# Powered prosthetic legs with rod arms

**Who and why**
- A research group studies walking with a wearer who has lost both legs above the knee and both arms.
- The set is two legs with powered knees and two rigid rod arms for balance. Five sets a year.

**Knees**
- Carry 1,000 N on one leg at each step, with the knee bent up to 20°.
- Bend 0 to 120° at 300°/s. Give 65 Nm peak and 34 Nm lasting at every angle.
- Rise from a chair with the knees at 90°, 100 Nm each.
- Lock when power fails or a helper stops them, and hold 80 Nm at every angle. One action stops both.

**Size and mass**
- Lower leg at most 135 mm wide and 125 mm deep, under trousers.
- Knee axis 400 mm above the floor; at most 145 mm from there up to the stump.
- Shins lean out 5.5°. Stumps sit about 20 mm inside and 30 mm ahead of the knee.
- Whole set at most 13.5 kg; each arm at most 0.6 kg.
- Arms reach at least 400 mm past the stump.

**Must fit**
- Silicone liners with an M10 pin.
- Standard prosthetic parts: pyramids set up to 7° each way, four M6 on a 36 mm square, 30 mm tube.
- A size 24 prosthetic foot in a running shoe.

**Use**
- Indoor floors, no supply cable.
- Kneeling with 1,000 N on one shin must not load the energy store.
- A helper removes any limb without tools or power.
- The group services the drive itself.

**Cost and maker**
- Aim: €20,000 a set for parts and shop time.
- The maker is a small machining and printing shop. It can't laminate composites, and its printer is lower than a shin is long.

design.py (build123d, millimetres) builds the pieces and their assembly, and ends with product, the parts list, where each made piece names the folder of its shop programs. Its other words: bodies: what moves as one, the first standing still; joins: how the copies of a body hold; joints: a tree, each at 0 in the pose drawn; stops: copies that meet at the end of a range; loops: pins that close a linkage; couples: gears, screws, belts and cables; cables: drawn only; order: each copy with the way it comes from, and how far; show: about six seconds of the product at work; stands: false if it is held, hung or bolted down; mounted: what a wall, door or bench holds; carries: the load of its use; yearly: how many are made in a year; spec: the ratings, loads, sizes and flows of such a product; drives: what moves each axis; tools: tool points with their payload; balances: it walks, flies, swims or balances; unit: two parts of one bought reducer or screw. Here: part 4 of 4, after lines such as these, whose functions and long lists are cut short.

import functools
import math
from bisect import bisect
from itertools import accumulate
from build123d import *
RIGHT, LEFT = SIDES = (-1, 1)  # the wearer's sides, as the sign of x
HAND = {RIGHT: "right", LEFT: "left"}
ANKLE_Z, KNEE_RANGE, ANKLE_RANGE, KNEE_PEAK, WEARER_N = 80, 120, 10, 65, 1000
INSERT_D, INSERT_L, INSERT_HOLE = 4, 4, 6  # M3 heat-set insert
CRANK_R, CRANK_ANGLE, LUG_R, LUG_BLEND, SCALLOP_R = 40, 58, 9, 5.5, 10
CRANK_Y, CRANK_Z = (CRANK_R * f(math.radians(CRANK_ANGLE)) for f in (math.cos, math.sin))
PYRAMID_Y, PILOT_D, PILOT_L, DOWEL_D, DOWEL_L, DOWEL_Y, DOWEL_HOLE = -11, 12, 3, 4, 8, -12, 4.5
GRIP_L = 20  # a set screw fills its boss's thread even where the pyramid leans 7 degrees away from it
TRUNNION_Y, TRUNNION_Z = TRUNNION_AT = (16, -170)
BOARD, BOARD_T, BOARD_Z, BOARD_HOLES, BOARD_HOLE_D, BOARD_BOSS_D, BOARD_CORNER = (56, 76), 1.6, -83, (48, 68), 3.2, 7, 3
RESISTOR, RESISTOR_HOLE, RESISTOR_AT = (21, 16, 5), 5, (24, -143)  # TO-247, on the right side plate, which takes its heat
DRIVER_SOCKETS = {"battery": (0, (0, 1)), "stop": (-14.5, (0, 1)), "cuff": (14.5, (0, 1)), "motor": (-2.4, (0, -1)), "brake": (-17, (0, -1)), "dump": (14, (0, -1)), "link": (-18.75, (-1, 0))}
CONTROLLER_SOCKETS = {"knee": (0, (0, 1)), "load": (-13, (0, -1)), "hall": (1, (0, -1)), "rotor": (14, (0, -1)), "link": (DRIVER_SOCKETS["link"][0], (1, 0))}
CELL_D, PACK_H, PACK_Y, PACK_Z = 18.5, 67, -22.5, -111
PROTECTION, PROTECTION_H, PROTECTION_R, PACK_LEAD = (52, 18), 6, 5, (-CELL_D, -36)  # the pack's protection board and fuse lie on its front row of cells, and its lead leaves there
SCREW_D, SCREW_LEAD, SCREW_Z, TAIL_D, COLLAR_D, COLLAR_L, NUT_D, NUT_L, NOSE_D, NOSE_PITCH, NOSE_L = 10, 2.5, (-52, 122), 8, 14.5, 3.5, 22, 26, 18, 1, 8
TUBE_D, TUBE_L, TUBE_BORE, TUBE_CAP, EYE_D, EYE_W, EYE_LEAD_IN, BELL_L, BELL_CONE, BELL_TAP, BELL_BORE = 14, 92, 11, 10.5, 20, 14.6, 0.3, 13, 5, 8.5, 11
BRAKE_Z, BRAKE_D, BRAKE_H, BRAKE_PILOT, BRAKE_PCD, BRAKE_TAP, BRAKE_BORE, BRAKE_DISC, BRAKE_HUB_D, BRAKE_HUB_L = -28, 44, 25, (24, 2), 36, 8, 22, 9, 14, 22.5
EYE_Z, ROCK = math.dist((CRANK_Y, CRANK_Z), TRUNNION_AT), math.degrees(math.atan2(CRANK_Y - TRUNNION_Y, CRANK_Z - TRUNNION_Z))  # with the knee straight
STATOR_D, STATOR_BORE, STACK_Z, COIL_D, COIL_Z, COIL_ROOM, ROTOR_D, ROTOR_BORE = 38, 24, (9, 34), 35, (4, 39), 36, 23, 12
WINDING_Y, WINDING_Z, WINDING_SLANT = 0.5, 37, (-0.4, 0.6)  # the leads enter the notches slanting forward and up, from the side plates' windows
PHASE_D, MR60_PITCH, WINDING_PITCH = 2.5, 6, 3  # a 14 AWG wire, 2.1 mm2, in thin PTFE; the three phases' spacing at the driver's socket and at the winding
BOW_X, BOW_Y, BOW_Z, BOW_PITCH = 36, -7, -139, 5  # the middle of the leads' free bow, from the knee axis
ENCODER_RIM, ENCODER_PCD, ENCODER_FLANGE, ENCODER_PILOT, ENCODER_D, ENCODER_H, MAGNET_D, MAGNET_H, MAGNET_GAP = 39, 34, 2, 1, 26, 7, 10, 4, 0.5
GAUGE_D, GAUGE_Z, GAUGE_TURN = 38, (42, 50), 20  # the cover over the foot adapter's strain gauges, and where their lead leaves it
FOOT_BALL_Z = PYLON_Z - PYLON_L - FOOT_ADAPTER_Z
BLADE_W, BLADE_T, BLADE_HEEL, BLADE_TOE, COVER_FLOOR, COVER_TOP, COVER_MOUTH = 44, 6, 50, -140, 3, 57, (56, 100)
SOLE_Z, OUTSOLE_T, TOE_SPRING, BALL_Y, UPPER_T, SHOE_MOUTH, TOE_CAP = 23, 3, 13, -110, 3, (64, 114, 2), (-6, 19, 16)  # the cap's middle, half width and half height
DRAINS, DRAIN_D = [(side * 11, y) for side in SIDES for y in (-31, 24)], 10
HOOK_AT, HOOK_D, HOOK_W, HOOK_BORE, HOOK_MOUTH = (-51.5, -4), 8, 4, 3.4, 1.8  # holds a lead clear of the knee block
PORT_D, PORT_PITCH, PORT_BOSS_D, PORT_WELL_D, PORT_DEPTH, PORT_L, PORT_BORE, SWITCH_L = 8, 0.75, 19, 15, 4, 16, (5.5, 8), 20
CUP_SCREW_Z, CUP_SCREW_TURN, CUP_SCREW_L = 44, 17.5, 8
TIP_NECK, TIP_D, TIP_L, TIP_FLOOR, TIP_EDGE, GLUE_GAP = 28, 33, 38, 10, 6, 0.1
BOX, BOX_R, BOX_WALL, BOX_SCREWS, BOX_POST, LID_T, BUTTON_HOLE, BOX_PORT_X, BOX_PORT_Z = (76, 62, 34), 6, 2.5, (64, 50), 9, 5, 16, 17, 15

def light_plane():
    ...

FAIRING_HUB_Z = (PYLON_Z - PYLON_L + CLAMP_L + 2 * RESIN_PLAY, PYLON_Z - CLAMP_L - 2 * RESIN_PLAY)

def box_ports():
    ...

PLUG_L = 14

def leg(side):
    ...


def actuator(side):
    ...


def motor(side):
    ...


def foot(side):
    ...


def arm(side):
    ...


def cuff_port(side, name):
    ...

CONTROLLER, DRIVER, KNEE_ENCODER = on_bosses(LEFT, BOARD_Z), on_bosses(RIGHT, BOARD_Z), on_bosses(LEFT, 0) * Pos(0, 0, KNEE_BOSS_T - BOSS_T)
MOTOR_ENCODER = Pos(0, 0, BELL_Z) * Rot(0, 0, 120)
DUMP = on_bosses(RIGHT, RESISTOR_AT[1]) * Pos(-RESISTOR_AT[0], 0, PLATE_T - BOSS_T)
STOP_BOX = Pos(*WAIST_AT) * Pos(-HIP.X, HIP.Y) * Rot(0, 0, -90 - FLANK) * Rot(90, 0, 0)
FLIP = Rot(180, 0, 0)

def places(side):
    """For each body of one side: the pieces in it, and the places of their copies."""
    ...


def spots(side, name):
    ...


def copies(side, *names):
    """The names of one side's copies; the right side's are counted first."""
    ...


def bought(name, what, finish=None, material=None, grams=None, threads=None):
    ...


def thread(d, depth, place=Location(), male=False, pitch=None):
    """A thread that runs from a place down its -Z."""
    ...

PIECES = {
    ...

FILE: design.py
    # the screws of frame, drive and pyramids, the lock nut and the ball nut's nose go in with thread locker
    **{name: {"bought": what} for what, names in {
        "ISO4762 M2.5x6": ["Motor encoder screw"], "ISO4762 M2.5x8": ["Knee encoder screw"], "ISO4762 M2.5x10": ["Guard screw"], "ISO4762 M3x8": ["Post screw", "Bell screw", "Board screw"], "ISO4762 M3x16": ["Cap screw"],
        "ISO4762 M3x20": ["Collar screw"], "ISO4762 M5x16": ["Pylon pinch screw", "Foot pinch screw"],
        "ISO7380 M3x10": ["Motor screw"], "ISO7380 M3x12": ["Resistor screw"], "ISO7380 M5x10": ["Keeper screw"], "ISO7380 M10x16": ["Shaft screw"],
        "ISO10642 M3x10": ["Cradle screw", "Box screw", "Brake screw"], "ISO10642 M5x10": ["Yoke screw"], "ISO10642 M5x30": ["Wedge screw"], "ISO10642 M6x12": ["Adapter screw"], "ISO10642 M6x20": ["Bracket screw"],
        "ISO10642 M5x16": ["Tie screw"], "ISO10642 M6x16": ["Pyramid screw"], f"ISO2338 {DOWEL_D}x{DOWEL_L}": ["Pyramid dowel"],
        "ISO4026 M4x5": ["Motor pulley screw"], "ISO4026 M6x8": ["Shaft set screw"], f"ISO4026 M8x{GRIP_L}": ["Socket set screw", "Foot set screw"], "ISO4035 M8x1": ["Lock nut"],
        "DIN6799 6": ["Crank clip"], "INSERT M3x4": ["Box insert", "Cradle insert"]}.items() for name in names},
    **bought("Fairing insert", "bond-in threaded bush M3, 4 x 4", "brass", "brass C360", 0.2, [thread(3, INSERT_L)]),  # cured resin takes no heat-set insert
    **bought("Shell screw", "ISO4762 M3x8", "blackened steel"), **bought("Cuff screw", "ISO4762 M3x8", "blackened steel"), **bought("Cup screw", f"ISO7380 M4x{CUP_SCREW_L}", "blackened steel"),
    **bought("Fairing screw", "ISO10642 M3x8", "blackened steel"), **bought("Arm pinch screw", "ISO4762 M4x16", "blackened steel"),
}
PIECES["Push tube"]["threads"] = [thread(NOSE_D, BELL_TAP, Pos(0, 0, -TUBE_L) * FLIP, pitch=NOSE_PITCH)]


def point(base, *at):
    return tuple((base * Pos(*at)).position)


def way(base, *vector):
    return tuple((base * Pos(*vector)).position - base.position)


def link(side, name):
    return "worn" if name in ("worn", "thigh", "arm") else f"{HAND[side]} {name}"


def joints_of(side):
    hand, knee, across = HAND[side], leg(side), way(leg(side), 1, 0, 0)
    joint = lambda name, kind, on, moves, at, axis, **more: dict(name=f"{hand} {name}", type=kind, on=link(side, on), moves=f"{hand} {moves}", at=at, axis=axis, **more)
    stroke, along = math.dist(crank_at(KNEE_RANGE), TRUNNION_AT) - EYE_Z, way(actuator(side), 0, 0, 1)
    # The pyramids above the knee and above the foot can be set 7 degrees each way, and are then locked by their set screws: no joints
    return [
        joint("knee", "hinge", "worn", "shank", point(knee, 0, 0, 0), across, range=[0, KNEE_RANGE]),
        # the spring foot bends along its whole keel
        joint("ankle", "hinge", "shank", "foot", point(foot(side), 0, 0, ANKLE_Z), way(foot(side), 1, 0, 0), range=[-ANKLE_RANGE, ANKLE_RANGE], flexes=copies(side, "Spring foot")[0]),
        # trunnion and stroke have no stops of their own: the crank ties them to the knee, whose stops end their travel
        joint("trunnion", "hinge", "shank", "actuator", point(actuator(side), 0, 0, 0), across, range=[-7, 0.5]),
        joint("stroke", "slide", "actuator", "push tube", point(actuator(side), 0, 0, EYE_Z - TUBE_L), along, range=[round(stroke - 0.1, 1), 0]),
        joint("screw", "hinge", "actuator", "screw", point(actuator(side), 0, 0, 0), along),
        joint("rotor", "hinge", "actuator", "rotor", point(motor(side), 0, 0, STACK_Z[0]), along),
    ]


def crank_at(flexion):
    return [CRANK_R * f(math.radians(CRANK_ANGLE - flexion)) for f in (math.cos, math.sin)]


def joins_of(side):
    hand = HAND[side]
    plates = ["Side plate right", "Side plate left"]

    def join(first, second, how):
        a, b = (copies(side, *([names] if isinstance(names, str) else names)) for names in (first, second))
        return [[x, b[k % len(b)], how] for k, x in enumerate(a)]

    return [
        *join("Knee outer ring", plates, "press"), *join("Stop sleeve", "Stop pin", "press"), *join("Charge cap", "Charge socket", "press"),
        *join("Trunnion bearing", "Drive housing", "press"), *join("Eye bearing", "Push tube", "press"),
        *join("Motor inner ring", "Motor shaft", "press"),  # a light push fit, tight only by the bore's own tolerance
        *join("Cradle insert", "Cradle", "press"),  # melted in
        *join("Battery strap", "Battery", "tie"), *join("Battery strap", "Cradle", "tie"),  # drawn tight and closed by its hooks and loops
        *join("Cooling pad", "Side plate right", "glue"),  # tacky, and squeezed by the board
        *join("Stator", "Motor housing", "glue"), *join("Rotor", "Motor shaft", "glue"), *join("Knee magnet", "Knee shaft", "glue"), *join("Motor magnet", "Motor shaft", "glue"),
        *join("Fairing insert", "Ankle fairing", "glue"), *join(f"Light guide {hand}", f"Front shell {hand}", "glue"), *join("Window grommet", plates, "glue"),
        *join("Rod tip", "Arm rod", "glue"), *join("Pylon", "Yoke", "clamp"), *join("Pylon", "Foot adapter", "clamp"), *join("Arm rod", "Arm collar", "clamp"),
    ]


def order_of(side):
    hand, knee, drive = HAND[side], leg(side), actuator(side)
    up, down, left, right, back, front = (0, 0, 1), (0, 0, -1), (1, 0, 0), (-1, 0, 0), (0, 1, 0), (0, -1, 0)
    first = lambda *names: {"put": copies(side, *names)}
    put = lambda names, vector, travel, base=knee: {"put": [n for name in names for n in ([f"@{hand} {name[1:]}"] if name[0] == "@" else [name] if name[-1].isdigit() else copies(side, name))],
                                                    "from": way(base, *vector), "travel": travel}
    group = lambda name, *steps: {"group": f"{hand} {name}", "steps": list(steps)}
    on_drive = functools.partial(put, base=drive)
    nth = lambda k, *names: [copies(side, name)[k] for name in names]
    along = lambda name, travel=30, sign=1: [put([copy], (0, 0, sign), travel, place) for copy, place in zip(copies(side, name), spots(side, name))]
    cuff_nut = lambda k, travel, *legs: {"put": nth(k, "Cuff nut"), "path": [way(spots(side, "Cuff nut")[k], 0, 0, travel), *(way(knee, *move) for move in legs)]}
    in_place = lambda how, *names: {"put": copies(side, *names), "in_place": how}
    plate = lambda k, inward: group(f"plate {k}", first(f"Side plate {HAND[SIDES[k]]}"), put(nth(k, "Knee outer ring", "Knee inner ring"), inward, 15),
                                    {"put": nth(k, "Window grommet"), "in_place": "wound"})  # a strip, pushed onto the window's edge all round
    return [
        group("leg",
              first("Knee block"), put(["Pyramid dowel"], up, 10), put(["Knee pyramid"], up, 15), put(["Pyramid screw"], up, 30), put(["Stop pin"], left, 80), *along("Stop sleeve", 25, -1),
              plate(0, left), put(["@plate 0"], right, 25), put(["Yoke"], left, 15), plate(1, right), put(["@plate 1"], left, 25),
              *along("Yoke screw", 20), *along("Tie screw", 20), *along("Knee shaft", 95), *along("Shaft set screw", 45), *along("Shaft washer", 10), *along("Shaft screw"),
              group("actuator",
                    first("Drive housing"), *along("Trunnion bearing", 15), *[on_drive(nth(k, "Thrust outer ring", "Thrust inner ring"), up, 25) for k in (1, 0)],
                    on_drive(["Thrust cap"], up, 10), on_drive(["Cap screw"], up, 15), on_drive(["Ball screw", "Ball nut"], up, 75), on_drive(["Drive key"], back, 25),
                    group("motor",
                          first("Motor housing"), on_drive(["Stator"], up, 45),
                          group("rotor", first("Motor shaft"), on_drive(["Rotor"], up, 45),
                                on_drive(nth(0, "Motor outer ring", "Motor inner ring"), down, 35), on_drive(nth(1, "Motor outer ring", "Motor inner ring"), up, 20)),
                          on_drive(["@rotor"], up, 70), on_drive(["End bell"], up, 20), on_drive(["Bell screw"], up, 25),
                          on_drive(["Motor encoder", "Motor magnet"], up, 10), on_drive(["Motor encoder screw"], up, 15)),
                    {"put": [f"@{hand} motor"], "path": [way(drive, 0, 0, 26), way(drive, 0, -60, 0)]}, on_drive(["Motor screw"], down, 30),
                    on_drive(["Motor pulley"], down, 22), *along("Motor pulley screw", 20),
                    in_place("wound", "Timing belt"),  # hooked slack over the motor pulley; once the other pulley is in, it is tightened in the motor's slots
                    on_drive(["Screw pulley"], down, 50),
                    group("brake", first("Brake plate"), on_drive(["Brake", "Brake hub"], down, 10), on_drive(["Brake screw"], up, 15)),
                    on_drive(["@brake"], down, 35), on_drive(["Post screw"], down, 35), on_drive(["Lock nut"], down, 12),
                    group("push tube", first("Push tube"), put(["Eye bearing"], left, 15)), on_drive(["@push tube"], up, 20)),
              put(["@actuator"], back, 90), *along("Trunnion", 25), *along("Keeper screw", 15),
              put(["Crank pin"], left, 55), *[put(copies(side, "Crank clip"), (-1, 0, 0), 15, place) for place in spots(side, "Crank clip")],
              *along("Dump resistor", 10), *along("Thermal fuse", 10), *along("Resistor screw", 15),
              put(["Knee encoder", "Knee magnet"], left, 10), put(["Knee encoder screw"], left, 15),
              group("battery", first("Cradle"), *along("Cradle insert", 8), put(["Battery"], up, 70), in_place("wound", "Battery strap")),
              put(["@battery"], front, 55), *along("Cradle screw", 20), put(["Battery guard"], front, 20), *along("Guard screw", 20),
              put(["Cooling pad"], right, 10), put(["Driver board"], right, 10), put(["Controller board"], left, 10), *along("Board screw", 15),
              group("pylon", first("Foot adapter"), put(["Pylon"], up, 35), *along("Foot pinch screw"),
                    group("fairing", first("Ankle fairing"), *along("Fairing insert", 10)), put(["@fairing"], up, 90)),
              put(["@pylon"], down, 50), *along("Pylon pinch screw"), put(["Foot pyramid", "Spring foot", f"Foot cover {hand}"], down, 40), *along("Foot set screw", 20),
              group("cuff", first(f"Cuff {hand}"), *along("Lead socket"), *along("Power switch"), cuff_nut(0, 14, (0, -4, 0), (0, 0, -80)), cuff_nut(1, 18, (0, 0, -80))),
              put(["@cuff"], up, 110), *along("Cuff screw"), *along("Charge socket"), cuff_nut(2, 14, (-side * 5, 0, 0), (0, 0, -23), (-side * 30, 0, 0)), *along("Charge cap", 15),
              group("front shell", first(f"Front shell {hand}"), put([f"Light guide {hand}"], (side * light_plane().z_dir.X, light_plane().z_dir.Y, 0), 12)),
              put(["@front shell"], front, 80), put(["Rear cover"], back, 60), *along("Shell screw"), *along("Fairing screw", 15),
              in_place("tied", *[f"Shoe {part} {hand}" for part in ("upper", "midsole", "outsole")]),  # pulled over the foot and laced
              group("socket", first("End cup"), put(["Thigh lock", "Thigh lock pin"], down, 50, foot(side)), *along("Thigh button"), put([f"Thigh socket {hand}"], up, 40, foot(side)),
                    put(["Socket wedge"], up, 230, foot(side)), *along("Wedge screw", 240), *along("Cup screw", 15),
                    put(["Socket bracket"], down, 10, foot(side)), *along("Bracket screw"), put(["Socket adapter"], down, 10, foot(side)), *along("Adapter screw"),
                    put([f"Thigh liner {hand}"], up, 240, foot(side))),
              put(["@socket"], up, 30), *along("Socket set screw", 20), *along("Lead plug", 15)),
        put(["@leg"], front, 300, Location()),
        group("arm", first(f"Arm cup {hand}"), put(["Arm lock", "Arm lock pin"], up, 150, arm(side)), *along("Arm button"), put(["Arm collar"], down, 10, arm(side)), *along("Collar screw", 55),
              put(["Arm rod"], down, 40, arm(side)), *along("Arm pinch screw"), put(["Rod tip"], down, 35, arm(side)),
              in_place("opened", f"Arm liner {hand}")),  # liners are rolled onto the limb, and their pins then click into the locks
        put(["@arm"], down, 150, arm(side)),
    ]


def numbered(name, count):
    return [f"{name}-{k + 1}" for k in range(count)]


OUTWARD, INWARD = way(STOP_BOX, 0, 0, 1), way(STOP_BOX, 0, 0, -1)
BELT_ORDER = [
    {"put": ["Stop box-1"]}, {"put": numbered("Box insert", 4), "from": INWARD, "travel": 10}, {"put": numbered("Box socket", 2), "from": (0, 0, -1), "travel": 20},
    {"put": numbered("Box nut", 2), "path": [(0, 0, 14), way(STOP_BOX, 0, 0, -30)]},
    {"put": ["Button guard-1"], "from": OUTWARD, "travel": 10}, {"put": ["Stop button-1"], "from": OUTWARD, "travel": 50}, {"put": ["Button nut-1"], "from": INWARD, "travel": 40},
    {"put": ["Waist belt-1", "Buckle-1", "Belt tip-1"], "from": INWARD, "travel": 20}, {"put": ["Box lid-1"], "path": [way(STOP_BOX, 0, 0, -10), (0, 0, 70)]},
    {"put": numbered("Box screw", 4), "from": INWARD, "travel": 15}, {"put": numbered("Box plug", 2), "from": (0, 0, -1), "travel": 15},
]


def cable(d, finish, *stations):
    """A cable through stations (body, frame, point[, direction]); without a direction it runs on from the point before to the one after."""
    at = [Vector(point(frame, *p)) for _, frame, p, *_ in stations]
    ways = [Vector(way(s[1], *s[3])) if len(s) > 3 else (at[k + 1] - at[k]).normalized() + (at[k] - at[k - 1]).normalized() for k, s in enumerate(stations)]
    return {"d": d, "finish": finish, "through": [[s[0], tuple(p), tuple(w.normalized())] for s, p, w in zip(stations, at, ways)]}


def socket_mouth(sockets, name, shift=0):
    """A socket's mouth at its board's edge, and the way out of it."""
    along, (u, v) = sockets[name]
    return (u * BOARD[0] / 2 + (along + shift) * abs(v), v * BOARD[1] / 2 + (along + shift) * abs(u), BOARD_T + 2.2), (u, v, 0)


def cables_of(side):
    knee, shank, drive = leg(side), link(side, "shank"), link(side, "actuator")
    via = lambda *points: [(shank, knee, p) for p in points]
    leaving = lambda frame, sockets, name, shift=0: (shank, knee * frame, *socket_mouth(sockets, name, shift))
    driver, controller = functools.partial(leaving, DRIVER, DRIVER_SOCKETS), functools.partial(leaving, CONTROLLER, CONTROLLER_SOCKETS)
    entering = lambda station: (*station[:3], tuple(-v for v in station[3]))
    winding = lambda x, k=0: (drive, motor(side), (x * (COIL_D / 2 + 0.5), WINDING_Y - k * WINDING_PITCH, WINDING_Z), (-x, *WINDING_SLANT))
    bow = lambda x, k=0: (drive, knee, (x * BOW_X, BOW_Y - k * BOW_PITCH, BOW_Z))
    dumped = lambda height, lead: (shank, knee * DUMP, (RESISTOR[0] - RESISTOR_HOLE, 2.7 * lead, height), (1, 0, 0))  # a lead of the resistor or of its thermal fuse
    cuff = lambda name, length=PORT_L: (shank, knee * cuff_port(side, name), (0, 0, -length), (0, 0, -1))
    across = via((46, -4, 22), (51, -15, 8), (44, -32, -1), (27, -43, -4), (0, *HOOK_AT), (-24, -44, -8), (-40, -29, -13))  # through the hook under the cuff's bridge
    over_pack = via((50, 0, -25), (39, -31, -26), (20, -43, -26), (-20, -42, -32), (-36, -34, -33), (-38, -23, -35))
    socket_y = -ENCODER_D / 2 - 4
    return [
        cable(4, "red rubber", driver("battery"), *via((-47, -6, -28), (-49, -25, -12), (-35, -40, -14)), (shank, knee, (*PACK_LEAD, PACK_Z + PACK_H + PROTECTION_H), (0, 0, -1))),
        # the phases lie side by side, without sleeve or tie, so that each bends by itself as the motor rocks
        *[cable(PHASE_D, "black rubber", driver("motor", k * MR60_PITCH), bow(-1, k), winding(-1, k)) for k in (-1, 0, 1)],
        cable(1.6, "white rubber", driver("dump", -1.5), *via((-43, -10, -132), (-42, -2, -139)), entering(dumped(RESISTOR[2] + 2, 1))),
        cable(1.6, "white rubber", dumped(RESISTOR[2] + 2, -1), *via((-37, -5, -150.5), (-28, -7, -143), (-33, -3.5, -134.5)), entering(dumped(2.5, 2))),
        cable(1.6, "white rubber", dumped(2.5, -2), *via((-39, -3, -147), (-40, -12, -137), (-41, -15, -126)), entering(driver("dump", 1.5))),
        cable(2, "red rubber", driver("brake"), *via((-45.5, 12, -136), (-45.5, 5, -148), (-41, -8, -164), (-33, -30, -183), (-23, -31, -204)),
              (drive, actuator(side) * Rot(0, 0, -25), (0, -BRAKE_D / 2, BRAKE_Z - BRAKE_H + 7), (0, 1, 0))),
        cable(2.5, "grey rubber", controller("hall"), bow(1), winding(1)),
        cable(2.5, "grey rubber", controller("rotor"), *via((44, 11, -141), (37, 4, -145)), (drive, knee, (21, -8, -129.5)), (drive, motor(side) * MOTOR_ENCODER, (0, socket_y, 4.5), (0, 1, 0))),
        cable(2.5, "grey rubber", controller("knee"), (shank, knee * KNEE_ENCODER, (0, socket_y, 4.5), (0, 1, 0))),
        cable(2.5, "blue rubber", controller("load"), *via((39, -17, -143), (37, -25, -169), (29, -35, -189), (16, -34, -230), (DRAINS[2][0], DRAINS[2][1] - 2, FAIRING_HUB_Z[0]), (11, -33, -298)),
              (shank, knee * Rot(0, 0, GAUGE_TURN), (0, -GAUGE_D / 2, FOOT_BALL_Z + sum(GAUGE_Z) / 2), (0, 1, 0))),
        cable(3, "grey rubber", controller("link"), *via((36, 39, -102), (18, 46, -103), (-18, 46, -103), (-36, 39, -102)), entering(driver("link"))),
        cable(2, "red rubber", cuff("lead"), *(across + via((-45, -9, -22), (-43, 5, -33)) if side == LEFT else via((-46, 1, 21), (-51, -1, 11), (-51, 7, -12), (-45, 13, -31))), entering(driver("stop"))),
        cable(2, "black rubber", cuff("switch", SWITCH_L), *(across + via((-40, -22, -25)) if side == RIGHT else via((-47, -7, 19), (-46, -20, -8), (-42, -16, -18))), entering(driver("cuff", -1.25))),
        cable(2, "black rubber", cuff("charge"), *(over_pack if side == RIGHT else via((-45, 0, -21), (-39, -14, -29))), entering(driver("cuff", 1.25))),
    ]


# up the outside of each thigh; the left lead then lies along the back of the belt
LEAD_WAY = {RIGHT: [(-208, 34, 492), (-213, 22, 535), (-210, 14, 580), (-214, 14, 660), (-208, 22, 735), (-172, 30, 790)],
            LEFT: [(211, 34, 494), (207, 22, 532), (201, 14, 570), (214, 22, 660), (204, 36, 740), (160, 62, 820), (100, 101, 862), (0, 102, 866), (-80, 103, 856), (-112, 92, 816), (-134, 74, 804)]}

def stop_leads(side):
    """The red and the black wire of one knee's stop loop, from its cuff up to the belt, and on inside the box to the button."""
    port_in_box, world, wires = STOP_BOX * box_ports()[side == RIGHT], Location(), []
    for finish, lay in (("#a01822 rubber", 1), ("black rubber", -1)):
        twisted = [("worn", world, (x + 2 * lay * (-1) ** k, y + lay, z + lay * (k > 3))) for k, (x, y, z) in enumerate(LEAD_WAY[side])]
        wires.append(cable(1.8, finish, (link(side, "shank"), leg(side) * cuff_port(side, "lead"), (lay, 0, PLUG_L), (0, 0, 1)), *twisted, ("worn", port_in_box, (lay, 0, PLUG_L), (0, 0, -1))))
    return [*wires, cable(1.8, "red rubber", ("worn", port_in_box, (0, 0, -PORT_L), (0, 0, -1)), ("worn", STOP_BOX, (-side * BUTTON_HOLE / 2, 0, BOX_PORT_Z), (side, 0, 0)))]


# Supply, in each leg:
#   22.2 V, held to 25 A by the controller: battery with its 30 A fuse -> 16 AWG lead, XT30 -> driver: bridge, brake switch, chopper
#   12 V, 0.2 A: converter on the driver, turned on by the power switch -> gate drivers
#   5 V, 0.5 A: converter on the driver -> comparators, and by the link cable -> controller, Hall sensors
#   3.3 V, 0.4 A: regulator on the controller -> processor with radio, inertial unit, encoders, load sensor; another on the driver -> current amplifiers
# Motor: bridge -> MR60 -> three fine-stranded 14 AWG phases in thin PTFE, which carry 24 A lasting and 45 A peak; comparators chop the bridge at 55 A.
# Brake: 1.5 A fuse -> high-side switch, 0.67 A to lift it, then pulsed down to 0.22 A -> brake lead -> interlock switch, whose 40 V clamp ends the current in a few ms.
# Returned energy: 5 A time-lag fuse -> Micro-Fit -> thermal fuse -> dump resistor, 12 A in pulses -> chopper; it opens by itself at 27 V, and the controller,
#   while the interlock lets it, opens it to keep the pack's charge under 4 A.
# Hall sensors with the winding's thermistor, motor encoder, knee encoder, load sensor: a lead and a keyed socket each on the controller,
#   of 7 pins for the Hall sensors, 8 for the load sensor and 6 for the encoders, which share one pin-out.
# Stop button: one break contact a leg -> outside lead -> stop socket of the driver -> interlock, and the gate drivers' supply.
# Interlock: an open stop loop, overcurrent or the watchdog clears a latch, which the controller reads. The brake drops at once; the bridge works on until it has bitten.
# Status: the processor drives a lamp on each board, so that the outer one lights the guide of either leg, and a sounder.
# Charging socket, 1 A -> driver: 1.5 A fuse and blocking diode, so that the socket is never live -> battery.
CABLES = [wire for side in SIDES for wire in cables_of(side) + stop_leads(side)]


STRIDES = [{"move": {f"{HAND[side]} knee": knee, f"{HAND[side]} ankle": ankle, f"{HAND[-side]} knee": other_knee, f"{HAND[-side]} ankle": other_ankle}, "seconds": 0.55}
           for side in 2 * SIDES for knee, ankle, other_knee, other_ankle in ((70, 0, 0, -3), (3, 6, 8, -9))]
SITTING = [{"move": {f"{HAND[side]} {joint}": value for side in SIDES for joint, value in (("knee", knee), ("ankle", 0))}, "seconds": 1.1} for knee in (115, 0)]

product = {
    "name": "Powered prosthetic legs with rod arms",
    "yearly": 5,
    "pieces": PIECES,
    "stands": False,
    "balances": True,  # it walks, and it is the wearer who keeps the balance
    "mounted": ["Waist belt-1", *(f"{piece} {HAND[side]}-1" for side in SIDES for piece in ("Thigh socket", "Arm cup"))],  # worn on waist, thighs and upper arms
    "bodies": {"worn": ["Waist belt-1"], **{link(side, name): copies(side, *pieces) for side in SIDES for name, pieces in places(side).items() if link(side, name) != "worn"}},
    "joins": [*joins_of(RIGHT), *joins_of(LEFT), *([name, "Stop box-1", "press"] for name in numbered("Box insert", 4))],  # the inserts are melted in
    "joints": joints_of(RIGHT) + joints_of(LEFT),
    "loops": [{"between": [link(side, "push tube"), "worn"], "at": point(leg(side), 0, CRANK_Y, CRANK_Z), "axis": way(leg(side), 1, 0, 0)} for side in SIDES],
    "couples": [couple for side in SIDES for couple in (
        {"follows": f"{HAND[side]} screw", "drive": f"{HAND[side]} stroke", "ratio": -360 / SCREW_LEAD, "between": copies(side, "Ball screw", "Ball nut"), "unit": True},
        {"follows": f"{HAND[side]} rotor", "drive": f"{HAND[side]} screw", "between": copies(side, "Motor pulley", "Screw pulley"), "belt": copies(side, "Timing belt")[0]})],
    "stops": [{"joint": f"{HAND[side]} knee", "at": end, "between": copies(side, "Knee block", "Stop sleeve")[:2]} for side in SIDES for end in (0, KNEE_RANGE)],
    # The ratings are the least over the range. At 120 degrees, 98 to 1 and 80 % efficiency, 0.45 Nm gives 35 Nm, and 0.83 Nm at 45 A gives 65 Nm.
    # The peak is 68 Nm at 0 degrees, 99 at 20, 133 at 58 and 121 at 90; the brake holds a third more, without friction.
    # At 201 to 1, 300 degrees a second takes 10,050 rpm and 19.5 V; unloaded, the knee makes 343 at 22.2 V, and 306 with the pack down to 19.8 V.
    "drives": [{"joint": f"{HAND[side]} knee", "by": copies(side, "Stator", "Rotor"), "rated": 34, "peak": KNEE_PEAK, "speed": 300, "brake": True} for side in SIDES],
    # a leg's load is the wearer, under carries; the rods are swung for balance and carry nothing
    "tools": [{"on": f"Shoe outsole {HAND[side]}-1", "at": point(foot(side), 0, BALL_Y, 0), "payload_kg": 0} for side in SIDES]
             + [{"on": copies(side, "Rod tip")[0], "at": point(spots(side, "Rod tip")[0], 0, 0, -TIP_FLOOR), "payload_kg": 0} for side in SIDES],
    "order": BELT_ORDER + order_of(RIGHT) + order_of(LEFT),
    "cables": CABLES,
    "show": STRIDES + SITTING,
    "carries": [{"on": copies(side, "Foot pyramid"), "newtons": WEARER_N, "way": (0, 0, 1)} for side in SIDES],  # the floor bears the whole wearer through one leg at each step
    "spec": {"grams": 10900, "volts": 22.2,  # mass: an estimate, 4.8 kg a leg, 0.5 kg an arm and 0.3 kg for the belt
             "loads": [{"joint": f"{HAND[side]} knee", "newton_metres": KNEE_PEAK} for side in SIDES]
                      + [{"on": copies(side, "Spring foot")[0], "newtons": WEARER_N, "way": (0, 0, 1), "at": point(foot(side), 0, BALL_Y, SOLE_Z + COVER_FLOOR)} for side in SIDES]},  # at toe-off
}
